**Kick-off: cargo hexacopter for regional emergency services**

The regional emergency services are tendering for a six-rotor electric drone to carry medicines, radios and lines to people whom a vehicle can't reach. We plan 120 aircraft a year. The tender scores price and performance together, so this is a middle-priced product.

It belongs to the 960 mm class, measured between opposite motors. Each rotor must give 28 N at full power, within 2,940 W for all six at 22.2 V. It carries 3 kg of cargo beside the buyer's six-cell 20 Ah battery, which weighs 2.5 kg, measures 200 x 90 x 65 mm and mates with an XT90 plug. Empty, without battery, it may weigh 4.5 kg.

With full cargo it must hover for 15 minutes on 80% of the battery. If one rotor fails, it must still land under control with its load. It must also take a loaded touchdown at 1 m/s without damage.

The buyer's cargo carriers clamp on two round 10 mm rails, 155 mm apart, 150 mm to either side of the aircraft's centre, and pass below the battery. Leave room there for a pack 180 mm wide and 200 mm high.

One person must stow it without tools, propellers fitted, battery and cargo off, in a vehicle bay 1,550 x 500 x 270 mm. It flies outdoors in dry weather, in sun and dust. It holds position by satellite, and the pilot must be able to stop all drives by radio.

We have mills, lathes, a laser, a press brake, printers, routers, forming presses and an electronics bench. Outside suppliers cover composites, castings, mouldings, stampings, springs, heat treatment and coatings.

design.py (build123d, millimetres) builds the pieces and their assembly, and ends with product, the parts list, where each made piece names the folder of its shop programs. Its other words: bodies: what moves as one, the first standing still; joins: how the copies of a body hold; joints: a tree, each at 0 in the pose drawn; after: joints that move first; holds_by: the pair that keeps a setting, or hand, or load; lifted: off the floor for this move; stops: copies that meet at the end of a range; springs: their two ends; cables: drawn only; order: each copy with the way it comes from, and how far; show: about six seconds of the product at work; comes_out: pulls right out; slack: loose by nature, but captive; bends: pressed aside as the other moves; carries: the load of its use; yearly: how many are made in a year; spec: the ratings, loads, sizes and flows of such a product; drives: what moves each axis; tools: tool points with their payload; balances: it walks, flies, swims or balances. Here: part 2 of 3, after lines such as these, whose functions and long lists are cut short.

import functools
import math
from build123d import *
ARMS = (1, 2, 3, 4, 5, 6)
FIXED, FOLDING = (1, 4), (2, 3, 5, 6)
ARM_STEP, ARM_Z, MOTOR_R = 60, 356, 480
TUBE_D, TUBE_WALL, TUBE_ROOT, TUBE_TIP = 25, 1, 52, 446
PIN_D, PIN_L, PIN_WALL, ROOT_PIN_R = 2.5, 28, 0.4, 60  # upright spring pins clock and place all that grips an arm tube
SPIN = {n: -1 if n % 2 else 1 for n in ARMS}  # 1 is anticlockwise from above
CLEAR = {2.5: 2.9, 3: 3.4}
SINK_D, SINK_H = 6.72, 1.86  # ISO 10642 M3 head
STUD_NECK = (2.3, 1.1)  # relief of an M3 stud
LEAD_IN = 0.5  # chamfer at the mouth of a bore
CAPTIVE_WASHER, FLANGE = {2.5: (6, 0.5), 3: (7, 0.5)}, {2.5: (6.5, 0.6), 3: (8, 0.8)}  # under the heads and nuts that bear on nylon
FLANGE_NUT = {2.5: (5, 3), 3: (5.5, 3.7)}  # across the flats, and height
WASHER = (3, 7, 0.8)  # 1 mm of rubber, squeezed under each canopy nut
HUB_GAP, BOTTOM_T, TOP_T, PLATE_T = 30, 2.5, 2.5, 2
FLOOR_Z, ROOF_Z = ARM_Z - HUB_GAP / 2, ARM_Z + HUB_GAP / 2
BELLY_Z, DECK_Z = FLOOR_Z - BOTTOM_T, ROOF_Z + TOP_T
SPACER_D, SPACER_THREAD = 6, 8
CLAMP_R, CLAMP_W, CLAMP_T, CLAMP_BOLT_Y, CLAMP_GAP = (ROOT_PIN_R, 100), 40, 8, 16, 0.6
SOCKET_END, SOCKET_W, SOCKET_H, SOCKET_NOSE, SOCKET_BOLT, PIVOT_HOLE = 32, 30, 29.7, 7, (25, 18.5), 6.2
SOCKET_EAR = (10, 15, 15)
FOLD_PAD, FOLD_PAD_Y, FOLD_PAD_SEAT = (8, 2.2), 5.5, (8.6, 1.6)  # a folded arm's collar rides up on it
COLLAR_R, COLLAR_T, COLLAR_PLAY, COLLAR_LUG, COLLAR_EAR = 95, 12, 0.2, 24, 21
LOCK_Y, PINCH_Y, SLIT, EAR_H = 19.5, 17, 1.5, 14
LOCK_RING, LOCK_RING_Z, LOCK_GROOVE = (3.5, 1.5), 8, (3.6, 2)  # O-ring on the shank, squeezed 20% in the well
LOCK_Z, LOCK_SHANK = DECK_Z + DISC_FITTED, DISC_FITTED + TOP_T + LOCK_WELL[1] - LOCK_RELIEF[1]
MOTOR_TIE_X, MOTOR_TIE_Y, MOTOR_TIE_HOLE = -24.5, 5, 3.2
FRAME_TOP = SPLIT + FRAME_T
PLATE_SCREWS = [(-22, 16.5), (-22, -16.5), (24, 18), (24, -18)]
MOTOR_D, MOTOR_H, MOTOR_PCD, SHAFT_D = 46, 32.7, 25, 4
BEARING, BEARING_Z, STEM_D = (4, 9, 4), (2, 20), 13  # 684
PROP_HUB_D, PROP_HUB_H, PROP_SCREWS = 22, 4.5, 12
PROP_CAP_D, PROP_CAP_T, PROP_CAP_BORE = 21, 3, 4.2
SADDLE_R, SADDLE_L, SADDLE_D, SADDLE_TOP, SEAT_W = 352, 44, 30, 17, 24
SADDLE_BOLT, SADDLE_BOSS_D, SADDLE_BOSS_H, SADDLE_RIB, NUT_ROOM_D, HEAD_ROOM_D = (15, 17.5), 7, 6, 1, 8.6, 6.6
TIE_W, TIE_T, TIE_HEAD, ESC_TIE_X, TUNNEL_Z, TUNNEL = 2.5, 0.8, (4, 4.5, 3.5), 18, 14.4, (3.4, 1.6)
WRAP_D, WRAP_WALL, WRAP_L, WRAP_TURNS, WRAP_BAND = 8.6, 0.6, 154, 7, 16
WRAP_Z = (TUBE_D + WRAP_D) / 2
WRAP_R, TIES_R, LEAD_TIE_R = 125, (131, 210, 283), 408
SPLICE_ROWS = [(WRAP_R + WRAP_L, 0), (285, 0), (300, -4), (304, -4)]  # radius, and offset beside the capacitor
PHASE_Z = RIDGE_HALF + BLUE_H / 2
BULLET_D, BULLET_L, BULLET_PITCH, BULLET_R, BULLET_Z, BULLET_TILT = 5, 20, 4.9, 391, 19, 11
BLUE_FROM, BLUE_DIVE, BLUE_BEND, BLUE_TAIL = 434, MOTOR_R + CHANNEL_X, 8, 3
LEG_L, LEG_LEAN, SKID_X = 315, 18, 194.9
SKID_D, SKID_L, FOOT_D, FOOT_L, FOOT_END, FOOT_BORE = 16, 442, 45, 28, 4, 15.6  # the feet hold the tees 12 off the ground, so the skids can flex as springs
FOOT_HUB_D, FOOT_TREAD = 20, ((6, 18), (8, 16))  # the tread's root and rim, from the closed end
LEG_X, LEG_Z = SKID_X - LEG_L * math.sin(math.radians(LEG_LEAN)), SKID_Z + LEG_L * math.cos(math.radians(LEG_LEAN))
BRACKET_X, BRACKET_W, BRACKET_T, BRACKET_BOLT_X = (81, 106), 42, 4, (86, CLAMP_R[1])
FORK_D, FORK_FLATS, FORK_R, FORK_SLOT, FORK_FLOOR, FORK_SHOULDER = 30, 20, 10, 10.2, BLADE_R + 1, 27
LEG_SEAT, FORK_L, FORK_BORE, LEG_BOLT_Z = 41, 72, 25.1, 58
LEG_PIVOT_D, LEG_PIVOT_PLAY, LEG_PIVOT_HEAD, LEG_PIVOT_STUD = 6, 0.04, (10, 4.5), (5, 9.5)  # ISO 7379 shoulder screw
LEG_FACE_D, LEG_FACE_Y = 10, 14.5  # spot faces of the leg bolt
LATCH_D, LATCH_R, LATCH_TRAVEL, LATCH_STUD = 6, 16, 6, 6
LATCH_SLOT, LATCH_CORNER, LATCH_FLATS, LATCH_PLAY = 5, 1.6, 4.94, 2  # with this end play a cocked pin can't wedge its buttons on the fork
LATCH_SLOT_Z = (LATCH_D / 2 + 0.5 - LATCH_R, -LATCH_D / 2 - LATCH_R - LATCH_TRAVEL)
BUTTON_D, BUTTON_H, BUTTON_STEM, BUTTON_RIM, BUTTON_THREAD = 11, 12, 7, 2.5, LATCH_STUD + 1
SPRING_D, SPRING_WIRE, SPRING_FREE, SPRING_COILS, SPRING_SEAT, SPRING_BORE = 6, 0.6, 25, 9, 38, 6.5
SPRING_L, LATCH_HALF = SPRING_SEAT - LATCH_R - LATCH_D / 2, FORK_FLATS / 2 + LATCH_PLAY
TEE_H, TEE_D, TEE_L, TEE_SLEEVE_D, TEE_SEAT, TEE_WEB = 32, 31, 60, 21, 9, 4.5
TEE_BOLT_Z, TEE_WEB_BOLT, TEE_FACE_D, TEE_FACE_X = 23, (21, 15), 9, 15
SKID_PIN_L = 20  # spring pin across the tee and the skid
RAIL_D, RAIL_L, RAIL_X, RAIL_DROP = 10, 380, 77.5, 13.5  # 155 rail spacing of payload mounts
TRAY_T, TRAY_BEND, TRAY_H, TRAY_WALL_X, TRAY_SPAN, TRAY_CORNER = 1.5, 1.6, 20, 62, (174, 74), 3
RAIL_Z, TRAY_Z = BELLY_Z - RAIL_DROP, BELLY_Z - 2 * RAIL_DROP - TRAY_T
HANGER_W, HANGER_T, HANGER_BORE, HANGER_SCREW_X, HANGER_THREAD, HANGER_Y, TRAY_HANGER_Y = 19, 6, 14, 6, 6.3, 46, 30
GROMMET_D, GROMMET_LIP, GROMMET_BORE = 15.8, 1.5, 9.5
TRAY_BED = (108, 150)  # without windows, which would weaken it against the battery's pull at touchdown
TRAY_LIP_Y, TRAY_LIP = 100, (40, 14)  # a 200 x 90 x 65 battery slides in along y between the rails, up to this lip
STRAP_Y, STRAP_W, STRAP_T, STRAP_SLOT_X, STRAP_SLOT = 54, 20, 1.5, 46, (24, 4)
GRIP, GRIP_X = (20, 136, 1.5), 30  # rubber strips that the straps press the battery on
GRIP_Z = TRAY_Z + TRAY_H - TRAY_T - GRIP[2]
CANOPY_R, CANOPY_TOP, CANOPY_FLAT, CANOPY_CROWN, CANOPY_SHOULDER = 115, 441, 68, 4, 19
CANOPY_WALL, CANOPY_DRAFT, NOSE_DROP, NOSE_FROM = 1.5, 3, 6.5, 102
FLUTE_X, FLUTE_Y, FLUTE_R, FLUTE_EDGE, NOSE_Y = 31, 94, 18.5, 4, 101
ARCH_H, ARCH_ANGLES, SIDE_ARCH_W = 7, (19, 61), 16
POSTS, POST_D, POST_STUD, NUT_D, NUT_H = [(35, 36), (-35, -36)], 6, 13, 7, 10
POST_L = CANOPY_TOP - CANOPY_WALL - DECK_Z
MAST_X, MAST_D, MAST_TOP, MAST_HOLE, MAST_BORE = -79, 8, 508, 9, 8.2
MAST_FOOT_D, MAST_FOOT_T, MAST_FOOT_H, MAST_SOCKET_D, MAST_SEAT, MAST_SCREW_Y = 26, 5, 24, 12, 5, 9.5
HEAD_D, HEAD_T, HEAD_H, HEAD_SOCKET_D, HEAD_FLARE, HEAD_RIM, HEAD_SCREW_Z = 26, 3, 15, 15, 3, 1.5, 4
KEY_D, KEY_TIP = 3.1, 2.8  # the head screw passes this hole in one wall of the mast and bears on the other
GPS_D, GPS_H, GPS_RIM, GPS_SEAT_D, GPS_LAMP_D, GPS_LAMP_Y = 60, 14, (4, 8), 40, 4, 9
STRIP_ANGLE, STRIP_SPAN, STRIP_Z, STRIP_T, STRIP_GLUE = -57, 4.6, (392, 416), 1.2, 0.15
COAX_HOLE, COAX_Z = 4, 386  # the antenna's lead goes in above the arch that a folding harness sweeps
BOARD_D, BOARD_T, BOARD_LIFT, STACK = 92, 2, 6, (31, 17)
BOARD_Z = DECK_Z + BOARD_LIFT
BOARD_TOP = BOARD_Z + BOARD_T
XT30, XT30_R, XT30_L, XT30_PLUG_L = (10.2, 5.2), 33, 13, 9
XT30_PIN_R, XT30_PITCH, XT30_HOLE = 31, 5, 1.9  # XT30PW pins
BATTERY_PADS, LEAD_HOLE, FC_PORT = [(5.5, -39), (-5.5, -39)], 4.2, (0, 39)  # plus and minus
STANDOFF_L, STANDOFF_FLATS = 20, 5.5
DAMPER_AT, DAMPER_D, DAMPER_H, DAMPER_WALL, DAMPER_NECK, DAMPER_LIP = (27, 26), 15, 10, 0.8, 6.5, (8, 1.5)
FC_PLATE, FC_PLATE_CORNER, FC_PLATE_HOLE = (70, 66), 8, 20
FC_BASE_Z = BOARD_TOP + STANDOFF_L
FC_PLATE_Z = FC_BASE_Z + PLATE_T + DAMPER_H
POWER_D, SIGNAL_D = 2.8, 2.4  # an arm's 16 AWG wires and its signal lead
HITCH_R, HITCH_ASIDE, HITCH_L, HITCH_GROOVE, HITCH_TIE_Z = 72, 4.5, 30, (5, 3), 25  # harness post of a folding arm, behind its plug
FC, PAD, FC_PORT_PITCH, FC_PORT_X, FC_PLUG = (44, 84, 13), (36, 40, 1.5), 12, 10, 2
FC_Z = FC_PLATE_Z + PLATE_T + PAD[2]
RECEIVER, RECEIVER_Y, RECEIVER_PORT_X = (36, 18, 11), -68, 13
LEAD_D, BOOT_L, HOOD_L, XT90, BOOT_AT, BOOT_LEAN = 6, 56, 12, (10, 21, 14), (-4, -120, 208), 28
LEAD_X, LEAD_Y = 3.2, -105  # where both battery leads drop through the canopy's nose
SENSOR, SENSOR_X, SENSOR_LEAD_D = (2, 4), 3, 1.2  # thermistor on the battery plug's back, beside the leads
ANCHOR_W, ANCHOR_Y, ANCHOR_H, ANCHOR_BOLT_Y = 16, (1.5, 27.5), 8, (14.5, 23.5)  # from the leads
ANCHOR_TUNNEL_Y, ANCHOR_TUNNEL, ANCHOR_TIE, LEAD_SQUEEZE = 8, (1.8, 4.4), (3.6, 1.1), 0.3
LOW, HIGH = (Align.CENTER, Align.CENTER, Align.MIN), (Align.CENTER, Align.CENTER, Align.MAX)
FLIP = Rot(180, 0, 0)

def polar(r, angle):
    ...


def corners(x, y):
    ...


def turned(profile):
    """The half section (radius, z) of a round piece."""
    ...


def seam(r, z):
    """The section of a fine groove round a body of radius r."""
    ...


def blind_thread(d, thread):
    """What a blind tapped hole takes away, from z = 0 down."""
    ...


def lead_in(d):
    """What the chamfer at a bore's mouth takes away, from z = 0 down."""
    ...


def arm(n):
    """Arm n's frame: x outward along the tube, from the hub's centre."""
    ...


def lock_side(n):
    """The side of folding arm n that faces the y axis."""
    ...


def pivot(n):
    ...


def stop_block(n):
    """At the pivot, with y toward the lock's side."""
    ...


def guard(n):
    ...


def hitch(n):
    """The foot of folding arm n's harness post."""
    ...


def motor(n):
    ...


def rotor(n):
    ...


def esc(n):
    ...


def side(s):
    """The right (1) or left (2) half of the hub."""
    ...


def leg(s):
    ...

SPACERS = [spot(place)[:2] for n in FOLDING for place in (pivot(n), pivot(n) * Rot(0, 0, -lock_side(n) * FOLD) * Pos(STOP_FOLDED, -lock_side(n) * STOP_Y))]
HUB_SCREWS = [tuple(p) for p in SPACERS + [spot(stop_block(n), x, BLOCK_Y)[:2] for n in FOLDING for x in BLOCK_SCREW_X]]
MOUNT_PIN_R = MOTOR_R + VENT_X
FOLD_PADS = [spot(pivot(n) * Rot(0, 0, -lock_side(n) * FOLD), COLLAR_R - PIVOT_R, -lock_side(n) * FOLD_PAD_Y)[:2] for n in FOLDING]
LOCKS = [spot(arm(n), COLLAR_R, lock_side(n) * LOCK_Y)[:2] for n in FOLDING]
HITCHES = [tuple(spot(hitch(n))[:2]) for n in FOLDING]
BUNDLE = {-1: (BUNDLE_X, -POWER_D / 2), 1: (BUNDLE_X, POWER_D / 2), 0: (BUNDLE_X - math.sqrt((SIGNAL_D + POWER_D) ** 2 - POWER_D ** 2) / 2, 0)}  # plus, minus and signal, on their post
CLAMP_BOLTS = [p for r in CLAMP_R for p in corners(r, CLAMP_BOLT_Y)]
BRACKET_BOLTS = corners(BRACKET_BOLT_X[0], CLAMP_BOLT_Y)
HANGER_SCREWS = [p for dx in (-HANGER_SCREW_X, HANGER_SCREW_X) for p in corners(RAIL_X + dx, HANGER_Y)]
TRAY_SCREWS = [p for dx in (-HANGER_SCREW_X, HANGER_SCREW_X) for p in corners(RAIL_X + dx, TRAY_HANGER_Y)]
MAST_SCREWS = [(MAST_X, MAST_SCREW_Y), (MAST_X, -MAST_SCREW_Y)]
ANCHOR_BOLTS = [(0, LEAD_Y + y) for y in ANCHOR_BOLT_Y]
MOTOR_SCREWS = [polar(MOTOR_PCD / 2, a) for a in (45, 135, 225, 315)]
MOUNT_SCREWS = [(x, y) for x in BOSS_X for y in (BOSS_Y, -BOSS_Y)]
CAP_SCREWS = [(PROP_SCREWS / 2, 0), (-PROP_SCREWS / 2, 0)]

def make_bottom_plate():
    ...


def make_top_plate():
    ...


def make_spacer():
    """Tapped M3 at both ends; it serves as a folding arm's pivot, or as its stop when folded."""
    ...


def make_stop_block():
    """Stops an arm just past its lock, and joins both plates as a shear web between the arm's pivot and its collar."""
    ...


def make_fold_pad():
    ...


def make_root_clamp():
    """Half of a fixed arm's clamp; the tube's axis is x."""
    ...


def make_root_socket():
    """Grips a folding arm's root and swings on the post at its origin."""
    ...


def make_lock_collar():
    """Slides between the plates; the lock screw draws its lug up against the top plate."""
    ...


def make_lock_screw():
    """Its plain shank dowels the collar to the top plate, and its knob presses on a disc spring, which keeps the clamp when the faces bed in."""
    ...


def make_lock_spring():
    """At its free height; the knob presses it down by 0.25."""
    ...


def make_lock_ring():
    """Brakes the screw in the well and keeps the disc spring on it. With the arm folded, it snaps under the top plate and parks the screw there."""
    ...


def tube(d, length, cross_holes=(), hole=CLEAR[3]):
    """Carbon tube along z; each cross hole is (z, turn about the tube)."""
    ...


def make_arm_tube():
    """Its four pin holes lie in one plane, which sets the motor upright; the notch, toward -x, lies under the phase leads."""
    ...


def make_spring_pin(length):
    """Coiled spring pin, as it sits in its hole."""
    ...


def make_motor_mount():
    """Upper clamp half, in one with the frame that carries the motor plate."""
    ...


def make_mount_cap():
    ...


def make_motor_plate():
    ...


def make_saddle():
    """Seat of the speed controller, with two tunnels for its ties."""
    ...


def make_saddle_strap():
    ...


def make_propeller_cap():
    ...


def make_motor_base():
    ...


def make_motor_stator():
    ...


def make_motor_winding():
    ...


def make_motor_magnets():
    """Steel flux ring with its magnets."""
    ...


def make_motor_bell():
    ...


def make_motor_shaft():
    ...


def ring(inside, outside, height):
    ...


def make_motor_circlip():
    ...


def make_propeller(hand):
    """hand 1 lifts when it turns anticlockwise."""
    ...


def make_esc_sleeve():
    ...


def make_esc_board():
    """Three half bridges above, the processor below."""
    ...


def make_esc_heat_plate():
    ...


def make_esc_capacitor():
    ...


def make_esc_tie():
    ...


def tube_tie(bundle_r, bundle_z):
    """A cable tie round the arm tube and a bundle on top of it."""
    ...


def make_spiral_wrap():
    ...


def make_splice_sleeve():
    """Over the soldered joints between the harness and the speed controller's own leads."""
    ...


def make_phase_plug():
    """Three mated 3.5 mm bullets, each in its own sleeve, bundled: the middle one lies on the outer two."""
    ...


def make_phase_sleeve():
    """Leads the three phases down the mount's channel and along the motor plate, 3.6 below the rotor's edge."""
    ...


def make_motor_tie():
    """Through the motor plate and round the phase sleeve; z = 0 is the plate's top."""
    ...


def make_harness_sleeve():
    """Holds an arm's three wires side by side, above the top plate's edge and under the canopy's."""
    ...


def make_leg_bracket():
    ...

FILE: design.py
def latch_slot():
    with BuildSketch() as slot:
        with Locations((0, sum(LATCH_SLOT_Z) / 2)):
            RectangleRounded(LATCH_SLOT, LATCH_SLOT_Z[0] - LATCH_SLOT_Z[1], LATCH_CORNER)
    return slot.sketch


def make_leg_socket():
    r, bore = FORK_D / 2, FORK_BORE / 2
    with BuildPart() as socket:
        revolve(turned([(0, FORK_R), (r, FORK_R), (r, 0.5 - FORK_L), (r - 0.5, -FORK_L), (bore + LEAD_IN, -FORK_L), (bore, LEAD_IN - FORK_L), (bore, -LEG_SEAT), (0, -LEG_SEAT)]), Axis.Z)
        with BuildSketch(Plane.XZ):
            with Locations((0, -FORK_FLOOR)):
                Rectangle(2 * FORK_D, FORK_D, align=(Align.CENTER, Align.MIN))
            SlotCenterPoint((0, -FORK_FLOOR), (0, 0), 2 * FORK_R, mode=Mode.SUBTRACT)
        extrude(amount=r, both=True, mode=Mode.SUBTRACT)
        with Locations(*[(0, s * (FORK_FLATS / 2 + r), -FORK_SHOULDER) for s in (1, -1)]):
            Box(FORK_D, FORK_D, FORK_L, align=LOW, mode=Mode.SUBTRACT)
        with Locations((0, 0, -FORK_FLOOR)):
            Box(FORK_D, FORK_SLOT, FORK_D, align=LOW, mode=Mode.SUBTRACT)
            Cylinder(SPRING_BORE / 2, SPRING_SEAT - FORK_FLOOR, align=HIGH, mode=Mode.SUBTRACT)
        with BuildSketch(Plane.XZ):
            Circle(LEG_PIVOT_D / 2)
            add(latch_slot())
            with Locations((0, -LEG_BOLT_Z)):
                Circle(CLEAR[3] / 2)
        extrude(amount=r, both=True, mode=Mode.SUBTRACT)
        with Locations(*[Pos(0, s * LEG_FACE_Y, -LEG_BOLT_Z) * Rot(-90 * s, 0, 0) for s in (1, -1)]):
            Cylinder(LEG_FACE_D / 2, r, align=LOW, mode=Mode.SUBTRACT)
    return socket.part


def make_leg_pivot():
    """Blade and ears bear on its plain shoulder; the nut seats on the shoulder's end."""
    (head_d, head_h), (stud_d, stud_l), r = LEG_PIVOT_HEAD, LEG_PIVOT_STUD, (LEG_PIVOT_D - LEG_PIVOT_PLAY) / 2
    tip = -FORK_FLATS - stud_l
    with BuildPart() as screw:
        revolve(turned([(0, tip), (stud_d / 2 - LEAD_IN, tip), (stud_d / 2, tip + LEAD_IN), (stud_d / 2, -FORK_FLATS), (r, -FORK_FLATS), (r, 0),
                        (head_d / 2, 0), (head_d / 2, head_h - LEAD_IN), (head_d / 2 - LEAD_IN, head_h), (0, head_h)]), Axis.Z)
        with BuildSketch(Plane.XY.offset(head_h)):
            RegularPolygon(3 / 2, 6, major_radius=False)
        extrude(amount=-2.5, mode=Mode.SUBTRACT)
    return screw.part


def make_latch_pin():
    """Crosses the leg socket, with a button screwed on each end. The aircraft's weight bears on 34 mm2 of one flat: 8 MPa for each g of a loaded landing."""
    tip, (neck_d, neck_l) = LATCH_HALF + LATCH_STUD, STUD_NECK
    end = [(LATCH_D / 2, LATCH_HALF), (neck_d / 2, LATCH_HALF), (neck_d / 2, LATCH_HALF + neck_l), (1.5, LATCH_HALF + neck_l), (1.5, tip - 0.4), (1.1, tip), (0, tip)]
    with BuildPart() as pin:
        revolve(turned([(r, -z) for r, z in end[::-1]] + end), Axis.Z)
        Box(LATCH_FLATS, 2 * LATCH_D, 2 * tip, mode=Mode.INTERSECT)
    return pin.part


def make_latch_button():
    """A fingertip hooks its stem, behind the flared head."""
    r, stem, rim = BUTTON_D / 2, BUTTON_STEM / 2, BUTTON_H - BUTTON_RIM
    with BuildPart() as button:
        revolve(turned([(0, 0), (stem - 0.3, 0), (stem, 0.3), (stem, rim - r + stem), (r, rim), (r, BUTTON_H - LEAD_IN), (r - LEAD_IN, BUTTON_H), (0, BUTTON_H)]), Axis.Z)
        with Locations(FLIP):
            add(blind_thread(3, BUTTON_THREAD), mode=Mode.SUBTRACT)
    return button.part


def make_latch_spring():
    return ring(SPRING_D - 2 * SPRING_WIRE, SPRING_D, SPRING_L)


LEG_TUBE_L = LEG_L - LEG_SEAT - TEE_SEAT
LEG_TUBE_HOLES = [(TEE_BOLT_Z - TEE_SEAT, 0), (LEG_L - LEG_BOLT_Z - TEE_SEAT, 90)]


def make_leg_tube():
    return tube(TUBE_D, LEG_TUBE_L, LEG_TUBE_HOLES)


def make_skid():
    return tube(SKID_D, SKID_L, [(SKID_L / 2, 0)], PIN_D)


def make_tee():
    """The skid runs along y and the leg rises along z; three bolts close one slit on both, and a pin holds the skid endwise."""
    (y, z), end = TEE_WEB_BOLT, TEE_L / 2 - 1
    with BuildPart() as tee:
        revolve(turned([(0, -4), (TEE_SLEEVE_D / 2 - 2, -4), (TEE_D / 2, TEE_SEAT), (TEE_D / 2, TEE_H - 1), (TEE_D / 2 - 1, TEE_H), (0, TEE_H)]), Axis.Z)
        Cylinder(TEE_SLEEVE_D / 2, TEE_L, rotation=(90, 0, 0))
        with BuildSketch(Plane.YZ):
            Polygon((end, 0), (end, z), (TEE_D / 2 - 2, TEE_H - 2), (2 - TEE_D / 2, TEE_H - 2), (-end, z), (-end, 0), align=None)
        extrude(amount=TEE_WEB, both=True)
        with Locations((0, 0, TEE_BOLT_Z)):
            Cylinder(TEE_FACE_D / 2, 2 * TEE_FACE_X, rotation=(0, 90, 0))
        with Locations(*[Pos(s * TEE_FACE_X, 0, TEE_BOLT_Z) * Rot(0, 90 * s, 0) for s in (1, -1)]):
            Cylinder(TEE_FACE_D / 2, TEE_D, align=LOW, mode=Mode.SUBTRACT)
        Box(SLIT, TEE_L, TEE_H, align=LOW, mode=Mode.SUBTRACT)
        Cylinder(SKID_D / 2, TEE_L, rotation=(90, 0, 0), mode=Mode.SUBTRACT)
        with Locations((0, 0, TEE_SEAT)):
            Cylinder(TUBE_D / 2, TEE_H, align=LOW, mode=Mode.SUBTRACT)
        with Locations(Plane.XZ.offset(TEE_L / 2), Plane.XZ.reverse().offset(TEE_L / 2)):
            add(lead_in(SKID_D), mode=Mode.SUBTRACT)
        with Locations((0, 0, TEE_H)):
            add(lead_in(TUBE_D), mode=Mode.SUBTRACT)
        with Locations(Plane.YZ):
            Hole(PIN_D / 2)
            with Locations((y, z), (-y, z), (0, TEE_BOLT_Z)):
                Hole(CLEAR[3] / 2)
    return tee.part


def make_skid_cap():
    """Rubber foot; its closed end is at z = 0. Its tall tread leaves the skid room to flex before the tee touches the ground."""
    r, hub, ((low, high), (start, end)) = FOOT_D / 2, FOOT_HUB_D / 2, FOOT_TREAD
    tread = [(hub, low), (r - 1, start), (r, start + 1), (r, end - 1), (r - 1, end), (hub, high)]
    with BuildPart() as cap:
        revolve(turned([(0, 0), (hub - 1.5, 0), (hub, 1.5), *tread, (hub, FOOT_L - 1), (hub - 1, FOOT_L), (FOOT_BORE / 2, FOOT_L), (FOOT_BORE / 2, FOOT_END), (0, FOOT_END)]), Axis.Z)
    return cap.part


# ---------------------------------------------------------------- rails and tray
def make_rail():
    return tube(RAIL_D, RAIL_L)


def make_rail_hanger():
    with BuildPart() as hanger:
        with BuildSketch(Plane.XZ):
            Circle(HANGER_W / 2)
            Rectangle(HANGER_W, RAIL_DROP, align=(Align.CENTER, Align.MIN))
            Circle(HANGER_BORE / 2, mode=Mode.SUBTRACT)
        extrude(amount=HANGER_T / 2, both=True)
        with Locations(Plane.XZ.offset(HANGER_T / 2), Plane.XZ.reverse().offset(HANGER_T / 2)):
            add(lead_in(HANGER_BORE), mode=Mode.SUBTRACT)
        with Locations((HANGER_SCREW_X, 0, RAIL_DROP), (-HANGER_SCREW_X, 0, RAIL_DROP)):
            add(blind_thread(3, HANGER_THREAD), mode=Mode.SUBTRACT)
    return hanger.part


def make_grommet():
    half = [(GROMMET_D / 2, HANGER_T / 2 + GROMMET_LIP), (GROMMET_D / 2, HANGER_T / 2), (HANGER_BORE / 2, HANGER_T / 2)]
    with BuildPart() as grommet:
        revolve(turned([(GROMMET_BORE / 2, half[0][1]), *half, *[(r, -z) for r, z in half[::-1]], (GROMMET_BORE / 2, -half[0][1])]), Axis.Z)
    return grommet.part


def tray_bed():
    """The tray's flat top, as far as its three bends."""
    (x, y), bend, side, tongue = (size / 2 for size in TRAY_BED), TRAY_WALL_X - TRAY_BEND - TRAY_T, TRAY_SPAN[1] / 2, TRAY_LIP[0] / 2
    with BuildSketch() as bed:
        RectangleRounded(*TRAY_BED, TRAY_CORNER)
        Rectangle(2 * bend, 2 * side)
        Rectangle(2 * tongue, TRAY_LIP_Y - TRAY_BEND, align=(Align.CENTER, Align.MIN))
        fillet([v for v in bed.vertices() if (round(abs(v.X), 3), round(abs(v.Y), 3)) in ((x, side), (tongue, y))], TRAY_CORNER)
        with Locations(*corners(STRAP_SLOT_X, STRAP_Y)):
            SlotOverall(*STRAP_SLOT, rotation=90, mode=Mode.SUBTRACT)
    return bed.sketch


def bent(*middle):
    """The section of the tray's sheet along a line of straights and bends."""
    with BuildSketch() as section:
        with BuildLine():
            FilletPolyline(*middle, radius=TRAY_BEND + TRAY_T / 2)
        trace(line_width=TRAY_T)
    return section.sketch


def make_battery_tray():
    """Hangs from the rails by two flanges; its bed is raised between them, close under the hub."""
    half, top = TRAY_T / 2, TRAY_H - TRAY_T / 2
    with BuildPart() as tray:
        with BuildSketch(Plane.XY.offset(TRAY_H)):
            add(tray_bed())
        extrude(amount=-TRAY_T)
        with BuildSketch(Plane.XZ):
            add(bent((TRAY_BED[0] / 2, top), (TRAY_WALL_X - half, top), (TRAY_WALL_X - half, half), (TRAY_SPAN[0] / 2, half)))
            mirror(about=Plane.YZ)
        extrude(amount=TRAY_SPAN[1] / 2, both=True)
        with BuildSketch(Plane.YZ):
            add(bent((TRAY_BED[1] / 2, top), (TRAY_LIP_Y + half, top), (TRAY_LIP_Y + half, TRAY_H - TRAY_LIP[1])))
        extrude(amount=TRAY_LIP[0] / 2, both=True)
        fillet([e for end in (0, -1) for e in tray.edges().filter_by(Axis.Z).group_by(Axis.X)[end]], TRAY_CORNER)
        fillet([e for e in tray.edges().filter_by(Axis.Y) if e.center().Y > TRAY_LIP_Y], TRAY_CORNER)
        with Locations(*TRAY_SCREWS):
            Hole(CLEAR[3] / 2)
    return tray.part


def make_battery_strap():
    span, depth = 2 * STRAP_SLOT_X - STRAP_SLOT[1], GRIP[2] + TRAY_T
    with BuildPart() as strap:
        with BuildSketch(Plane.XZ):
            with Locations((0, depth / 2)):
                RectangleRounded(span + 2 * STRAP_T, depth + 2 * STRAP_T, STRAP_T)
                Rectangle(span, depth, mode=Mode.SUBTRACT)
        extrude(amount=STRAP_W / 2, both=True)
    return strap.part


# ---------------------------------------------------------------- canopy and mast
HEM_Z, STRIP = DECK_Z - NOSE_DROP, Rot(0, 0, STRIP_ANGLE)


def canopy_radius(z):
    return CANOPY_R - (z - HEM_Z) * math.tan(math.radians(CANOPY_DRAFT))


@functools.cache
def canopy_body(inset, below=0):
    """The fluted dome as a solid, inset from its outer face and run on below the hem."""
    z0, eave = HEM_Z - below, CANOPY_TOP - CANOPY_CROWN
    with BuildPart() as dome:
        with BuildSketch(Plane.XZ) as section:
            Polygon((0, z0), (canopy_radius(z0) - inset, z0), (canopy_radius(eave) - inset, eave - 0.9 * inset), (CANOPY_FLAT, CANOPY_TOP - inset), (0, CANOPY_TOP - inset), align=None)
            fillet([v for v in section.vertices() if v.X > CANOPY_FLAT + 1 and v.Y > z0 + 1], CANOPY_SHOULDER - inset)
            fillet([v for v in section.vertices() if abs(v.X - CANOPY_FLAT) < 0.01], 120)
        revolve(axis=Axis.Z)
        spread = inset - (below + 1) * math.tan(math.radians(CANOPY_DRAFT))
        r, nose, mouth = FLUTE_R + spread, FLUTE_X - FLUTE_R - spread, CANOPY_R + 10
        with BuildSketch(Plane.XY.offset(z0 - 1)):
            with BuildLine():
                Polyline((FLUTE_X + r, FLUTE_Y), (FLUTE_X + r, mouth), (-FLUTE_X - r, mouth), (-FLUTE_X - r, FLUTE_Y))
                ThreePointArc((-nose, NOSE_Y), (0, NOSE_Y + nose), (nose, NOSE_Y))
                for s in (1, -1):
                    ThreePointArc((s * (FLUTE_X + r), FLUTE_Y), (s * FLUTE_X, FLUTE_Y - r), (s * nose, FLUTE_Y))
                    Line((s * nose, FLUTE_Y), (s * nose, NOSE_Y))
            make_face()
            mirror(about=Plane.XZ)
        extrude(amount=CANOPY_TOP - z0 + 2, dir=(0, 0, 1), taper=-CANOPY_DRAFT, mode=Mode.SUBTRACT)
        flutes = [f for f in dome.faces() if f.bounding_box().size.X < 2 * FLUTE_X and abs(f.normal_at().Z) < 0.1]
        fillet([e for f in flutes for e in f.edges() if e.center().Z > z0 + 1 and sum(e in g.edges() for g in flutes) == 1], FLUTE_EDGE - inset)
    return dome.part


def make_canopy():
    with BuildPart() as canopy:
        add(canopy_body(0))
        add(canopy_body(CANOPY_WALL, 1), mode=Mode.SUBTRACT)
        with BuildSketch(Plane.XY.offset(DECK_Z)):
            Circle(CANOPY_R + 5)
            with Locations((0, NOSE_FROM + 10), (0, -NOSE_FROM - 10)):
                Rectangle(2 * FLUTE_X, 20, mode=Mode.SUBTRACT)
        extrude(amount=-NOSE_DROP - 1, mode=Mode.SUBTRACT)
        with BuildSketch(Plane.XY.offset(DECK_Z + ARCH_H)):
            a, b = ARCH_ANGLES
            with PolarLocations(0, 2):
                for s in (1, -1):
                    Polygon(*[polar(r, s * t) for r, t in ((CANOPY_R - 6, a), (CANOPY_R + 10, a), (CANOPY_R + 10, b), (CANOPY_R - 6, b))][::s], align=None)
            Rectangle(2 * CANOPY_R + 10, SIDE_ARCH_W)
        extrude(amount=-ARCH_H - 1, mode=Mode.SUBTRACT)
        with Locations(*[(x, y, CANOPY_TOP) for x, y in POSTS]):
            Hole(CLEAR[3] / 2, 5)
        with Locations((MAST_X, 0, CANOPY_TOP)):
            Hole(MAST_HOLE / 2, 10)
        with Locations(STRIP * Pos(CANOPY_R, 0, COAX_Z) * Rot(0, 90, 0)):
            Hole(COAX_HOLE / 2, 5)
    return canopy.part


def make_canopy_post():
    r, top, neck, run = POST_D / 2, POST_L + POST_STUD, STUD_NECK[0] / 2, POST_L + STUD_NECK[1]
    with BuildPart() as post:
        revolve(turned([(0, 0), (r - 0.3, 0), (r, 0.3), (r, POST_L), (neck, POST_L), (neck, run), (1.5, run), (1.5, top - 0.4), (1.1, top), (0, top)]), Axis.Z)
        with Locations(FLIP):
            add(blind_thread(3, SPACER_THREAD), mode=Mode.SUBTRACT)
    return post.part


def make_canopy_nut():
    with BuildPart() as nut:
        add(ring(3, NUT_D, NUT_H))
        chamfer(nut.edges().filter_by(GeomType.CIRCLE).group_by(SortBy.RADIUS)[-1], 0.4)
    return nut.part


def make_mast():
    """Bonded into its foot with the key hole toward +x; the head, and the compass on it, go on one way only."""
    length = MAST_TOP - DECK_Z - MAST_SEAT
    with BuildPart() as mast:
        add(tube(MAST_D, length))
        with Locations(Plane.YZ * Pos(0, length + HEAD_T - HEAD_H + HEAD_SCREW_Z)):
            Cylinder(KEY_D / 2, MAST_D, align=LOW, mode=Mode.SUBTRACT)
    return mast.part


def make_mast_foot():
    r, bore = MAST_SOCKET_D / 2, MAST_BORE / 2
    with BuildPart() as foot:
        revolve(turned([(0, 0), (MAST_FOOT_D / 2, 0), (MAST_FOOT_D / 2, MAST_FOOT_T), (r, MAST_FOOT_T), (r, MAST_FOOT_H - 0.4), (r - 0.4, MAST_FOOT_H),
                        (bore + 0.3, MAST_FOOT_H), (bore, MAST_FOOT_H - 0.3), (bore, MAST_SEAT), (0, MAST_SEAT)]), Axis.Z)
        with Locations((0, MAST_SCREW_Y), (0, -MAST_SCREW_Y)):
            Hole(3 / 2)
    return foot.part


def make_mast_head():
    """Carries the satellite antenna on its face at z = 0."""
    r, bore, top = HEAD_SOCKET_D / 2, MAST_BORE / 2, HEAD_D / 2
    with BuildPart() as head:
        revolve(turned([(0, 0), (top, 0), (top, -HEAD_RIM), (r + HEAD_FLARE, -HEAD_RIM), (r, -HEAD_RIM - HEAD_FLARE), (r, 0.4 - HEAD_H), (r - 0.4, -HEAD_H),
                        (bore + 0.3, -HEAD_H), (bore, 0.3 - HEAD_H), (bore, -HEAD_T), (0, -HEAD_T)]), Axis.Z)
        with Locations(Plane.YZ * Pos(0, HEAD_SCREW_Z - HEAD_H)):
            Cylinder(3 / 2, HEAD_D, align=LOW, mode=Mode.SUBTRACT)
    return head.part


def make_gps_antenna():
    r, (low, high) = GPS_D / 2, GPS_RIM
    with BuildPart() as puck:
        with BuildSketch(Plane.XZ) as section:
            with BuildLine():
                Polyline((0, GPS_H), (0, 0), (GPS_SEAT_D / 2, 0), (r, low), (r, high))
                TangentArc((0, GPS_H), (r, high), tangent=(1, 0))
            make_face()
            fillet([v for v in section.vertices() if v.X > r - 0.01], 2)
        revolve(axis=Axis.Z)
        revolve(seam(r, (low + high) / 2), Axis.Z, mode=Mode.SUBTRACT)
        with Locations((0, GPS_LAMP_Y, GPS_H)):
            Cylinder(GPS_LAMP_D / 2, GPS_H / 2, align=HIGH)
    return puck.part


def make_strip_antenna():
    low, high = STRIP_Z
    with BuildPart() as strip:
        revolve(turned([(canopy_radius(z) + t, z) for t, z in ((STRIP_GLUE, low), (STRIP_T, low), (STRIP_T, high), (STRIP_GLUE, high))]), Axis.Z, STRIP_SPAN)
    return strip.part


# ---------------------------------------------------------------- deck
def make_power_board():
    with BuildPart() as board:
        Cylinder(BOARD_D / 2, BOARD_T, align=LOW)
        with Locations(*corners(*STACK)):
            Hole(3.2 / 2)
        with Locations(*BATTERY_PADS):
            Hole(LEAD_HOLE / 2)
        with PolarLocations(XT30_PIN_R, len(ARMS)), GridLocations(0, XT30_PITCH, 1, 2):
            Hole(XT30_HOLE / 2)
    return board.part


def make_standoff():
    with BuildPart() as standoff:
        with BuildSketch():
            RegularPolygon(STANDOFF_FLATS / 2, 6, major_radius=False)
        extrude(amount=STANDOFF_L)
        with Locations(Pos(0, 0, STANDOFF_L), FLIP):
            add(blind_thread(3, SPACER_THREAD), mode=Mode.SUBTRACT)
    return standoff.part


def make_damper():
    """Hollow silicone ball that buttons into a plate at each end: 0.6 N/mm upright and 0.2 sideways.
    Four carry the controller's 55 g at 33 and 19 Hz, under half the rotors' 71 Hz in the lightest hover."""
    r, neck, lip, seat = DAMPER_D / 2, DAMPER_NECK / 2, DAMPER_LIP[0] / 2, DAMPER_H / 2
    back, end, bore = seat + PLATE_T, seat + PLATE_T + DAMPER_LIP[1], DAMPER_NECK / 2 - DAMPER_WALL
    with BuildPart() as damper:
        with BuildSketch(Plane.XZ):
            with BuildLine():
                rim = [(lip, seat), (neck, seat), (neck, back), (lip, back), (neck, end), (bore, end), (bore, seat - DAMPER_WALL), (lip - DAMPER_WALL / 3, seat - DAMPER_WALL)]
                for s in (1, -1):
                    Polyline(*[(x, s * z) for x, z in rim])
                for (x, z), waist in ((rim[0], r), (rim[-1], r - DAMPER_WALL)):
                    ThreePointArc((x, z), (waist, 0), (x, -z))
            make_face()
        revolve(axis=Axis.Z)
    return damper.part


def make_controller_plate():
    """One is screwed to the standoffs; the other floats above it on the dampers."""
    with BuildPart() as plate:
        with BuildSketch():
            RectangleRounded(*FC_PLATE, FC_PLATE_CORNER)
            Circle(FC_PLATE_HOLE / 2, mode=Mode.SUBTRACT)
        extrude(amount=PLATE_T)
        with Locations(*corners(*STACK)):
            Hole(CLEAR[3] / 2)
        with Locations(*corners(*DAMPER_AT)):
            Hole(DAMPER_NECK / 2)
    return plate.part


def make_harness_post():
    """A folding arm's wires are tied to its groove, so that the fold bends their free loop and not their solder or their plugs."""
    r, groove = POST_D / 2, HITCH_GROOVE[0] / 2
    low, high = (HITCH_TIE_Z + s * HITCH_GROOVE[1] / 2 for s in (-1, 1))
    with BuildPart() as post:
        revolve(turned([(0, 0), (r - 0.3, 0), (r, 0.3), (r, low), (groove, low), (groove, high), (r, high), (r, HITCH_L - 1), (r - 1, HITCH_L), (0, HITCH_L)]), Axis.Z)
        with Locations(FLIP):
            add(blind_thread(3, SPACER_THREAD), mode=Mode.SUBTRACT)
    return post.part

def make_harness_tie():
    """Round the post's groove and the three wires on its inner side."""
    r, (x, y), (tip, _) = HITCH_GROOVE[0] / 2, BUNDLE[1], BUNDLE[0]
    with BuildSketch() as held:
        with BuildLine():
            ThreePointArc((0, -r), (r, 0), (0, r))
            FilletPolyline((0, r), (x - 0.7, y + POWER_D / 2), (tip - SIGNAL_D, 0), (x - 0.7, -y - POWER_D / 2), (0, -r), radius=SIGNAL_D / 2)
        make_face()
    with BuildPart() as tie:
        with BuildSketch():
            add(held.sketch)
            offset(amount=TIE_T)
            add(held.sketch, mode=Mode.SUBTRACT)
        extrude(amount=TIE_W / 2, both=True)
        with Locations((r + TIE_T * 0.75, 0)):
            Box(*TIE_HEAD[::-1], align=(Align.MIN, Align.CENTER, Align.CENTER))
    return tie.part


def case(size, radius):
    with BuildPart() as box:
        with BuildSketch():
            RectangleRounded(size[0], size[1], radius)
        extrude(amount=size[2])
    return box.part


def make_flight_controller():
    """With its keyed plugs: three motor outputs on each side, satellite and radio at the near end, power at the far end."""
    with BuildPart() as unit:
        add(case(FC, 4))
        chamfer(unit.edges().group_by(Axis.Z)[-1], 1.5)
        with Locations((0, 0, FC[2] / 2)):
            with GridLocations(0, FC_PORT_PITCH, 1, 3):
                Box(FC[0] + 2 * FC_PLUG, 7, 4)
            with GridLocations(2 * FC_PORT_X, 0, 2, 1):
                Box(11, FC[1] + 2 * FC_PLUG, 4)
    return unit.part


def make_receiver():
    with BuildPart() as unit:
        add(case(RECEIVER, 2))
        with Locations((RECEIVER_PORT_X, 0, RECEIVER[2])):
            Box(8, 4, 3, align=LOW)
    return unit.part


def xt30_outline(inset=0):
    """Keyed by two cut corners, on the side of the minus pole."""
    with BuildSketch(Plane.YZ) as outline:
        with Locations((0, XT30[1] / 2)):
            Rectangle(XT30[0] - 2 * inset, XT30[1] - 2 * inset)
        chamfer(outline.vertices().group_by(Axis.X)[-1], 1.5 - inset / 2)
    return outline.sketch


def make_arm_socket():
    with BuildPart() as socket:
        extrude(xt30_outline(), amount=XT30_L)
        extrude(Pos(XT30_L - 6, 0, 0) * xt30_outline(0.7), amount=6, mode=Mode.SUBTRACT)
    return socket.part


def make_arm_plug():
    with BuildPart() as plug:
        extrude(xt30_outline(), amount=XT30_PLUG_L)
        extrude(xt30_outline(0.68), amount=-6)
    return plug.part


def make_lead_anchor():
    """Holds the battery leads off the plate's edge, and takes the pull of unplugging; they run along z at its origin."""
    front, back = ANCHOR_Y
    with BuildPart() as anchor:
        with BuildSketch():
            with Locations((0, (front + back) / 2)):
                RectangleRounded(ANCHOR_W, back - front, 1)
            SlotCenterToCenter(2 * LEAD_X, LEAD_D, mode=Mode.SUBTRACT)
        extrude(amount=ANCHOR_H)
        with Locations((0, ANCHOR_TUNNEL_Y, ANCHOR_H / 2)):
            Box(ANCHOR_W, *ANCHOR_TUNNEL, align=(Align.CENTER, Align.MIN, Align.CENTER), mode=Mode.SUBTRACT)
        with Locations(*[(0, y) for y in ANCHOR_BOLT_Y]):
            Hole(CLEAR[3] / 2)
    return anchor.part


def make_anchor_tie():
    (width, thick), grip = ANCHOR_TIE, LEAD_D / 2 - LEAD_SQUEEZE
    with BuildPart() as tie:
        with BuildSketch():
            for more, mode in ((thick, Mode.ADD), (0, Mode.SUBTRACT)):
                half = [(ANCHOR_W / 2 + more, ANCHOR_TUNNEL_Y + more), (ANCHOR_W / 2 + more, ANCHOR_Y[0] - more / 4), (LEAD_X + 1.6 + more / 2, -grip - more)]
                Polygon(*[(-x, y) for x, y in half], *half[::-1], align=None, mode=mode)
        extrude(amount=width / 2, both=True)
    return tie.part


def make_lead_boot():
    """Heat-shrink, tight over both battery leads and the plug's solder cups; it hangs along -z."""
    neck, hood = (LEAD_D + 2, 2 * LEAD_D + 2.4), (XT90[0] + 1.2, XT90[1] + 1.2)
    with BuildPart() as boot:
        for z, size in ((0, neck), (BOOT_L - 4, neck), (BOOT_L, hood), (BOOT_L + HOOD_L, hood)):
            with BuildSketch(Plane.XY.offset(-z)):
                RectangleRounded(*size, 3.6)
        loft(ruled=True)
        with BuildSketch(Plane.XY.offset(-BOOT_L - HOOD_L / 2)):
            RectangleRounded(XT90[0], XT90[1], 3)
        extrude(amount=-HOOD_L, mode=Mode.SUBTRACT)
        with GridLocations(0, LEAD_D + 0.2, 1, 2):
            Hole(LEAD_D / 2)
        with Locations((SENSOR_X, 0)):
            Hole(SENSOR_LEAD_D / 2)
        with Locations((SENSOR_X, 0, -BOOT_L - HOOD_L / 2)):
            Cylinder(SENSOR[0] / 2, SENSOR[1], align=LOW, mode=Mode.SUBTRACT)
    return boot.part


def make_plug_sensor():
    """Thermistor that the boot holds on the plug's back."""
    with BuildPart() as bead:
        Cylinder(SENSOR[0] / 2, SENSOR[1], align=LOW)
    return bead.part


def make_battery_plug():
    with BuildPart() as plug:
        with BuildSketch():
            RectangleRounded(XT90[0], XT90[1], 3)
        extrude(amount=-XT90[2] - HOOD_L / 2)
        with BuildSketch(Plane.XY.offset(-XT90[2] - HOOD_L / 2)) as mouth:
            Rectangle(XT90[0] - 2.6, XT90[1] - 2.6)
            chamfer(mouth.vertices().group_by(Axis.Y)[-1], 2)
            with GridLocations(0, 11, 1, 2):
                Circle(2.25, mode=Mode.SUBTRACT)
        extrude(amount=10, mode=Mode.SUBTRACT)
    return plug.part


# ---------------------------------------------------------------- standard screws and nuts
@functools.cache
def make_screw(standard, d, length):
    tip = [(0, -length), (0.38 * d, -length), (d / 2, 0.12 * d - length)]
    if standard in ("ISO4762", "ISO10644"):
        r = {2.5: 4.5, 3: 5.5}[d] / 2
        head, top, key = [(d / 2, 0), (r, 0), (r, 0.9 * d), (0.9 * r, d)], d, {2.5: 2, 3: 2.5}[d]
        if standard == "ISO10644":  # with its captive washer, which lies on z = 0
            across, thick = CAPTIVE_WASHER[d]
            tip, top = [(x, z + thick) for x, z in tip], top + thick
            head = [(d / 2, 0), (across / 2, 0), (across / 2, thick), *[(x, z + thick) for x, z in head[1:]]]
    elif standard == "ISO7380":
        r, top, key = {3: (2.85, 1.65, 2)}[d]
        head = [(d / 2, 0), (r, 0), (r, 0.15 * top), (0.91 * r, 0.4 * top), (0.7 * r, 0.78 * top), (0.45 * r, top)]
    else:
        head, top, key = [(d / 2, -SINK_H), (SINK_D / 2, 0)], 0, 2
    with BuildPart() as screw:
        revolve(turned([*tip, *head, (0, top)]), Axis.Z)
        with BuildSketch(Plane.XY.offset(top)):
            RegularPolygon(key / 2, 6, major_radius=False)
        extrude(amount=-0.4 * d, mode=Mode.SUBTRACT)
    return screw.part


@functools.cache
def make_nut(d, locking=True):
    flats, height, collar = {2.5: (5, 2, 2.75), 3: (5.5, 2.4, 4), 5: (8, 4.7, 6.2)}[d]
    with BuildPart() as nut:
        with BuildSketch():
            RegularPolygon(flats / 2, 6, major_radius=False)
        extrude(amount=height)
        if locking:
            Cylinder(0.46 * flats, collar, align=LOW)
        Hole(d / 2)
    return nut.part


@functools.cache
def make_flange_nut(d):
    (across, thick), (flats, height) = FLANGE[d], FLANGE_NUT[d]
    with BuildPart() as nut:
        with BuildSketch():
            RegularPolygon(flats / 2, 6, major_radius=False)
        extrude(amount=height)
        Cylinder(across / 2, thick, align=LOW)
        Hole(d / 2)
    return nut.part


SCREWS = {
    "Spacer screw": ("ISO7380", 3, 8), "Clamp bolt": ("ISO4762", 3, 40), "Long clamp bolt": ("ISO4762", 3, 45), "Bracket bolt": ("ISO7380", 3, 12),
    "Socket bolt": ("ISO10644", 3, 20), "Collar screw": ("ISO4762", 3, 14), "Mount screw": ("ISO4762", 2.5, 10), "Plate screw": ("ISO4762", 2.5, 6),
    "Motor screw": ("ISO4762", 3, 6), "Propeller screw": ("ISO10642", 3, 12), "Saddle bolt": ("ISO10644", 2.5, 16),
    "Leg bolt": ("ISO7380", 3, 35), "Tee cross bolt": ("ISO10644", 3, 35), "Tee bolt": ("ISO10644", 3, 14), "Hanger screw": ("ISO10642", 3, 8),
    "Tray screw": ("ISO7380", 3, 6), "Deck screw": ("ISO10642", 3, 8), "Board screw": ("ISO7380", 3, 16), "Damper screw": ("ISO7380", 3, 8),
    "Head screw": ("ISO4762", 3, 12), "Anchor bolt": ("ISO10642", 3, 16)}
NUTS = {"Hub nut": 3, "Pivot nut": 5, "Leg nut": 3}
FLANGE_NUTS = {"Socket nut": 3, "Saddle nut": 2.5, "Tee nut": 3, "Anchor nut": 3}

ALONG_X, ALONG_Y = Rot(0, 90, 0), Rot(-90, 0, 0)  # these lay a piece's z along x or y
TEE = Pos(0, 0, -LEG_L)
BOOT = Pos(*BOOT_AT) * Rot(0, -BOOT_LEAN, 0)
GPS_Z = MAST_TOP + HEAD_T

if __name__ == "__main__":
    screw = {name: make_screw(*size) for name, size in SCREWS.items()}
    nut = {name: make_nut(d) for name, d in NUTS.items()} | {name: make_flange_nut(d) for name, d in FLANGE_NUTS.items()}
    spacer, root_clamp, root_socket, lock_collar, lock_screw = make_spacer(), make_root_clamp(), make_root_socket(), make_lock_collar(), make_lock_screw()
    arm_tube, motor_mount, mount_cap, motor_plate = make_arm_tube(), make_motor_mount(), make_mount_cap(), make_motor_plate()
    saddle, saddle_strap, propeller_cap = make_saddle(), make_saddle_strap(), make_propeller_cap()
    base, stator, winding, magnets = make_motor_base(), make_motor_stator(), make_motor_winding(), make_motor_magnets()
    bell, shaft, circlip = make_motor_bell(), make_motor_shaft(), make_motor_circlip()
    inner_ring, outer_ring = ring(BEARING[0], 5.6, BEARING[2]), ring(5.8, BEARING[1], BEARING[2])
    clockwise, anticlockwise = make_propeller(-1), make_propeller(1)
    esc_sleeve, esc_board, esc_plate, esc_can, esc_tie = make_esc_sleeve(), make_esc_board(), make_esc_heat_plate(), make_esc_capacitor(), make_esc_tie()
    wrap, arm_tie, lead_tie = make_spiral_wrap(), tube_tie(WRAP_D / 2, WRAP_Z), tube_tie(5.2, PHASE_Z - 2)
    phase_plug, phase_sleeve, arm_socket, arm_plug = make_phase_plug(), make_phase_sleeve(), make_arm_socket(), make_arm_plug()
    leg_bracket, leg_socket, leg_tube, skid, tee, skid_cap = make_leg_bracket(), make_leg_socket(), make_leg_tube(), make_skid(), make_tee(), make_skid_cap()
    latch_pin, latch_button, latch_spring = make_latch_pin(), make_latch_button(), make_latch_spring()
    rail, hanger, grommet, strap = make_rail(), make_rail_hanger(), make_grommet(), make_battery_strap()
    canopy_post, canopy_nut, standoff, damper, board_spacer = make_canopy_post(), make_canopy_nut(), make_standoff(), make_damper(), ring(3, 6, BOARD_LIFT)
    fold_pad, washer, block, arm_pin, grip = make_fold_pad(), ring(*WASHER), make_stop_block(), make_spring_pin(PIN_L), case(GRIP, 2)
    motor_tie, harness_sleeve, leg_pivot = make_motor_tie(), make_harness_sleeve(), make_leg_pivot()
    lock_spring, lock_ring, skid_pin, splice_sleeve = make_lock_spring(), make_lock_ring(), make_spring_pin(SKID_PIN_L), make_splice_sleeve()
    controller_plate, harness_post, harness_tie = make_controller_plate(), make_harness_post(), make_harness_tie()
    mount = lambda n: arm(n) * Pos(MOTOR_R, 0, 0)
    socket_bolt = lambda n: pivot(n) * Pos(SOCKET_BOLT[0], -lock_side(n) * SOCKET_BOLT[1])
    collar = lambda n: arm(n) * Pos(COLLAR_R, 0, 0) * Rot(0, 0, 90 - 90 * lock_side(n))
    hangers = [Pos(x, y, RAIL_Z) for x, y in corners(RAIL_X, HANGER_Y)] + [Pos(x, y, RAIL_Z) * FLIP for x, y in corners(RAIL_X, TRAY_HANGER_Y)]
    web_bolts = [TEE * Pos(0, s * TEE_WEB_BOLT[0], TEE_WEB_BOLT[1]) * ALONG_X for s in (1, -1)]
    cross_bolt, leg_bolt = TEE * Pos(0, 0, TEE_BOLT_Z) * ALONG_X, Pos(0, 0, -LEG_BOLT_Z) * ALONG_Y
    near = lambda s: leg(s) * Rot(0, 0, 180 * (2 - s)) * ALONG_Y  # z toward the lead's side
    assembly = Compound(children=[
        Pos(0, 0, BELLY_Z) * make_bottom_plate(),  # Bottom plate-1
        Pos(0, 0, ROOF_Z) * make_top_plate(),  # Top plate-1
        *[Pos(x, y, FLOOR_Z) * spacer for x, y in SPACERS],  # Spacer
        *[stop_block(n) * block for n in FOLDING],  # Stop block
        *[place * screw["Spacer screw"] for place in [Pos(x, y, BELLY_Z) * FLIP for x, y in HUB_SCREWS] + [Pos(x, y, DECK_Z) for x, y in HUB_SCREWS]],  # Spacer screw
        *[arm(n) * Pos(r, 0, 0) * turn * root_clamp for turn in (FLIP, Rot()) for n in FIXED for r in CLAMP_R],  # Root clamp
        *[Pos(x, y, DECK_Z) * screw["Clamp bolt"] for x, y in CLAMP_BOLTS[:4]],  # Clamp bolt
        *[Pos(x, y, DECK_Z) * screw["Long clamp bolt"] for x, y in CLAMP_BOLTS[4:]],  # Long clamp bolt
        *[Pos(x, y, FLOOR_Z) * screw["Bracket bolt"] for x, y in BRACKET_BOLTS],  # Bracket bolt
        *[Pos(x, y, BELLY_Z - BRACKET_T) * FLIP * nut["Hub nut"] for x, y in BRACKET_BOLTS + CLAMP_BOLTS[4:]],  # Hub nut
        *[Pos(x, y, BELLY_Z) * FLIP * make_nut(3, locking=False) for x, y in CLAMP_BOLTS[:4]],  # Clamp nut
        *[stop_block(n) * FLIP * root_socket for n in FOLDING],  # Root socket
        *[socket_bolt(n) * Pos(0, 0, -SOCKET_EAR[2] / 2) * FLIP * screw["Socket bolt"] for n in FOLDING],  # Socket bolt
        *[socket_bolt(n) * Pos(0, 0, SOCKET_EAR[2] / 2) * nut["Socket nut"] for n in FOLDING],  # Socket nut
        *[collar(n) * lock_collar for n in FOLDING],  # Lock collar
        *[collar(n) * Pos(0, -PINCH_Y, EAR_H / 2) * screw["Collar screw"] for n in FOLDING],  # Collar screw
        *[Pos(x, y, LOCK_Z) * lock_screw for x, y in LOCKS],  # Lock screw
        *[Pos(x, y, DECK_Z) * lock_spring for x, y in LOCKS],  # Lock spring
        *[Pos(x, y, LOCK_Z - LOCK_RING_Z) * lock_ring for x, y in LOCKS],  # Lock ring
        *[Pos(x, y, CANOPY_TOP) * washer for x, y in POSTS],  # Friction washer
        *[Pos(x, y, FLOOR_Z - FOLD_PAD_SEAT[1]) * fold_pad for x, y in FOLD_PADS],  # Fold pad
        *[arm(n) * Pos(TUBE_ROOT, 0, 0) * ALONG_X * arm_tube for n in ARMS],  # Arm tube
        *[arm(n) * Pos(r, 0, 0) * arm_pin for r, arms in ((MOUNT_PIN_R, ARMS), (ROOT_PIN_R, ARMS), (COLLAR_R, FOLDING), (SADDLE_R, ARMS)) for n in arms],  # Arm pin
        *[mount(n) * motor_mount for n in FIXED],  # Orange motor mount
        *[mount(n) * motor_mount for n in FOLDING],  # Black motor mount
        *[mount(n) * FLIP * mount_cap for n in FIXED],  # Orange mount cap
        *[mount(n) * FLIP * mount_cap for n in FOLDING],  # Black mount cap
        *[mount(n) * Pos(x, y, FRAME_TOP) * screw["Mount screw"] for n in ARMS for x, y in MOUNT_SCREWS],  # Mount screw
        *[mount(n) * Pos(0, 0, FRAME_TOP) * motor_plate for n in ARMS],  # Motor plate
        *[motor(n) * Pos(x, y) * screw["Plate screw"] for n in ARMS for x, y in PLATE_SCREWS],  # Plate screw
        *[mount(n) * Pos(x, y, FRAME_TOP) * FLIP * screw["Motor screw"] for n in ARMS for x, y in MOTOR_SCREWS],  # Motor screw
        *[motor(n) * base for n in ARMS],  # Motor base
        *[motor(n) * stator for n in ARMS],  # Motor stator
        *[motor(n) * winding for n in ARMS],  # Motor winding
        *[motor(n) * Pos(0, 0, z) * outer_ring for n in ARMS for z in BEARING_Z],  # Bearing outer ring
        *[rotor(n) * Pos(0, 0, z) * inner_ring for n in ARMS for z in BEARING_Z],  # Bearing inner ring
        *[rotor(n) * shaft for n in ARMS],  # Motor shaft
        *[rotor(n) * Pos(0, 0, BEARING_Z[0] - 0.6) * circlip for n in ARMS],  # Motor circlip
        *[rotor(n) * magnets for n in ARMS],  # Motor magnets
        *[rotor(n) * bell for n in ARMS],  # Motor bell
        *[rotor(n) * Pos(0, 0, MOTOR_H) * clockwise for n in ARMS if SPIN[n] < 0],  # Clockwise propeller
        *[rotor(n) * Pos(0, 0, MOTOR_H) * anticlockwise for n in ARMS if SPIN[n] > 0],  # Anticlockwise propeller
        *[rotor(n) * Pos(0, 0, MOTOR_H + PROP_HUB_H) * propeller_cap for n in ARMS],  # Propeller cap
        *[rotor(n) * Pos(x, y, MOTOR_H + PROP_HUB_H + PROP_CAP_T) * screw["Propeller screw"] for n in ARMS for x, y in CAP_SCREWS],  # Propeller screw
        *[arm(n) * Pos(SADDLE_R, 0, 0) * saddle for n in ARMS],  # Saddle
        *[arm(n) * Pos(SADDLE_R, 0, 0) * FLIP * saddle_strap for n in ARMS],  # Saddle strap
        *[arm(n) * Pos(SADDLE_R + x, y, SADDLE_BOSS_H) * screw["Saddle bolt"] for n in ARMS for x, y in corners(*SADDLE_BOLT)],  # Saddle bolt
        *[arm(n) * Pos(SADDLE_R + x, y, -SADDLE_BOSS_H) * FLIP * nut["Saddle nut"] for n in ARMS for x, y in corners(*SADDLE_BOLT)],  # Saddle nut
        *[esc(n) * esc_sleeve for n in ARMS],  # ESC sleeve
        *[esc(n) * esc_board for n in ARMS],  # ESC board
        *[esc(n) * esc_plate for n in ARMS],  # ESC heat plate
        *[esc(n) * esc_can for n in ARMS],  # ESC capacitor
        *[esc(n) * Pos(x, 0, 0) * esc_tie for n in ARMS for x in (-ESC_TIE_X, ESC_TIE_X)],  # ESC tie
        *[arm(n) * Pos(WRAP_R + WRAP_BAND / 2, 0, WRAP_Z) * ALONG_X * wrap for n in ARMS],  # Spiral wrap
        *[arm(n) * Pos(SPLICE_ROWS[0][0], 0, WRAP_Z) * splice_sleeve for n in ARMS],  # Splice sleeve
        *[arm(n) * Pos(r, 0, 0) * arm_tie for n in ARMS for r in TIES_R],  # Arm tie
        *[arm(n) * Pos(LEAD_TIE_R, 0, 0) * lead_tie for n in ARMS],  # Lead tie
        *[arm(n) * Pos(BULLET_R, 0, BULLET_Z) * Rot(0, BULLET_TILT, 0) * phase_plug for n in ARMS],  # Phase plug
        *[arm(n) * Pos(BLUE_FROM, 0, PHASE_Z) * phase_sleeve for n in ARMS],  # Phase sleeve
        *[motor(n) * Pos(MOTOR_TIE_X, 0, 0) * motor_tie for n in ARMS],  # Motor tie
        *[guard(n) * harness_sleeve for n in ARMS],  # Harness sleeve
        *[side(s) * Pos(LEG_X, 0, LEG_Z) * leg_bracket for s in (1, 2)],  # Leg bracket
        *[leg(s) * leg_socket for s in (1, 2)],  # Leg socket
        *[near(s) * Pos(0, 0, FORK_FLATS / 2) * leg_pivot for s in (1, 2)],  # Leg pivot
        *[near(s) * FLIP * Pos(0, 0, FORK_FLATS / 2) * nut["Pivot nut"] for s in (1, 2)],  # Pivot nut
        *[leg(s) * Pos(0, 0, -LATCH_R) * ALONG_Y * latch_pin for s in (1, 2)],  # Latch pin
        *[leg(s) * Rot(0, 0, a) * Pos(0, LATCH_HALF, -LATCH_R) * ALONG_Y * latch_button for s in (1, 2) for a in (0, 180)],  # Latch button
        *[leg(s) * Pos(0, 0, -SPRING_SEAT) * latch_spring for s in (1, 2)],  # Latch spring
        *[leg(s) * TEE * Pos(0, 0, TEE_SEAT) * leg_tube for s in (1, 2)],  # Leg tube
        *[leg(s) * leg_bolt * Pos(0, 0, LEG_FACE_Y) * screw["Leg bolt"] for s in (1, 2)],  # Leg bolt
        *[leg(s) * TEE * tee for s in (1, 2)],  # Tee
        *[leg(s) * cross_bolt * Pos(0, 0, TEE_FACE_X) * screw["Tee cross bolt"] for s in (1, 2)],  # Tee cross bolt
        *[leg(s) * place * Pos(0, 0, TEE_WEB) * screw["Tee bolt"] for s in (1, 2) for place in web_bolts],  # Tee bolt
        *[leg(s) * leg_bolt * FLIP * Pos(0, 0, LEG_FACE_Y) * nut["Leg nut"] for s in (1, 2)],  # Leg nut
        *[leg(s) * place * FLIP * Pos(0, 0, z) * nut["Tee nut"] for s in (1, 2) for place, z in zip((cross_bolt, *web_bolts), (TEE_FACE_X, TEE_WEB, TEE_WEB))],  # Tee nut
        *[leg(s) * TEE * ALONG_X * skid_pin for s in (1, 2)],  # Skid pin
        *[leg(s) * TEE * Pos(0, -SKID_L / 2, 0) * ALONG_Y * skid for s in (1, 2)],  # Skid
        *[leg(s) * TEE * Rot(0, 0, a) * Pos(0, -SKID_L / 2 - FOOT_END, 0) * ALONG_Y * skid_cap for s in (1, 2) for a in (0, 180)],  # Skid cap
        *[Pos(x, -RAIL_L / 2, RAIL_Z) * ALONG_Y * rail for x in (RAIL_X, -RAIL_X)],  # Rail
        *[place * hanger for place in hangers],  # Rail hanger
        *[place * ALONG_Y * grommet for place in hangers],  # Grommet
        *[Pos(x, y, FLOOR_Z) * screw["Hanger screw"] for x, y in HANGER_SCREWS],  # Hanger screw
        Pos(0, 0, TRAY_Z) * make_battery_tray(),  # Battery tray-1
        *[Pos(x, y, TRAY_Z) * FLIP * screw["Tray screw"] for x, y in TRAY_SCREWS],  # Tray screw
        *[Pos(x, 0, GRIP_Z) * grip for x in (GRIP_X, -GRIP_X)],  # Grip strip
        *[Pos(0, y, GRIP_Z) * strap for y in (STRAP_Y, -STRAP_Y)],  # Battery strap
        Pos() * make_canopy(),  # Canopy-1
        *[Pos(x, y, DECK_Z) * canopy_post for x, y in POSTS],  # Canopy post
        *[Pos(x, y, CANOPY_TOP + WASHER[2]) * canopy_nut for x, y in POSTS],  # Canopy nut
        *[Pos(x, y, ROOF_Z) * FLIP * screw["Deck screw"] for x, y in POSTS + MAST_SCREWS + HITCHES],  # Deck screw
        *[hitch(n) * harness_post for n in FOLDING],  # Harness post
        *[hitch(n) * Pos(0, 0, HITCH_TIE_Z) * harness_tie for n in FOLDING],  # Harness tie
        Pos(MAST_X, 0, DECK_Z) * make_mast_foot(),  # Mast foot-1
        Pos(MAST_X, 0, DECK_Z + MAST_SEAT) * make_mast(),  # Mast-1
        Pos(MAST_X, 0, GPS_Z) * make_mast_head(),  # Mast head-1
        Pos(MAST_X - KEY_TIP + SCREWS["Head screw"][2], 0, GPS_Z - HEAD_H + HEAD_SCREW_Z) * ALONG_X * screw["Head screw"],  # Head screw-1
        Pos(MAST_X, 0, GPS_Z) * make_gps_antenna(),  # GPS antenna-1
        Rot(0, 0, STRIP_ANGLE - STRIP_SPAN / 2) * make_strip_antenna(),  # Strip antenna-1
        Pos(0, 0, BOARD_Z) * make_power_board(),  # Power board-1
        *[Pos(x, y, DECK_Z) * board_spacer for x, y in corners(*STACK)],  # Board spacer
        *[Pos(x, y, ROOF_Z) * FLIP * screw["Board screw"] for x, y in corners(*STACK)],  # Board screw
        *[Pos(x, y, BOARD_TOP) * standoff for x, y in corners(*STACK)],  # Standoff
        *[Pos(x, y, FC_PLATE_Z - DAMPER_H / 2) * damper for x, y in corners(*DAMPER_AT)],  # Damper
        *[Pos(0, 0, z) * controller_plate for z in (FC_PLATE_Z, FC_BASE_Z)],  # Controller plate
        *[Pos(x, y, FC_BASE_Z + PLATE_T) * screw["Damper screw"] for x, y in corners(*STACK)],  # Damper screw
        Pos(0, 0, FC_PLATE_Z + PLATE_T) * case(PAD, 2),  # Controller pad-1
        Pos(0, 0, FC_Z) * make_flight_controller(),  # Flight controller-1
        Pos(0, RECEIVER_Y, DECK_Z) * make_receiver(),  # Receiver-1
        *[arm(n) * Pos(XT30_R, 0, BOARD_TOP - ARM_Z) * arm_socket for n in ARMS],  # Arm socket
        *[arm(n) * Pos(XT30_R + XT30_L, 0, BOARD_TOP - ARM_Z) * arm_plug for n in ARMS],  # Arm plug
        Pos(0, LEAD_Y, DECK_Z) * make_lead_anchor(),  # Lead anchor-1
        Pos(0, LEAD_Y, DECK_Z + ANCHOR_H / 2) * make_anchor_tie(),  # Anchor tie-1
        *[Pos(x, y, ROOF_Z) * FLIP * screw["Anchor bolt"] for x, y in ANCHOR_BOLTS],  # Anchor bolt
        *[Pos(x, y, DECK_Z + ANCHOR_H) * nut["Anchor nut"] for x, y in ANCHOR_BOLTS],  # Anchor nut
        BOOT * make_lead_boot(),  # Lead boot-1
        BOOT * Pos(0, 0, -BOOT_L - HOOD_L / 2) * make_battery_plug(),  # Battery plug-1
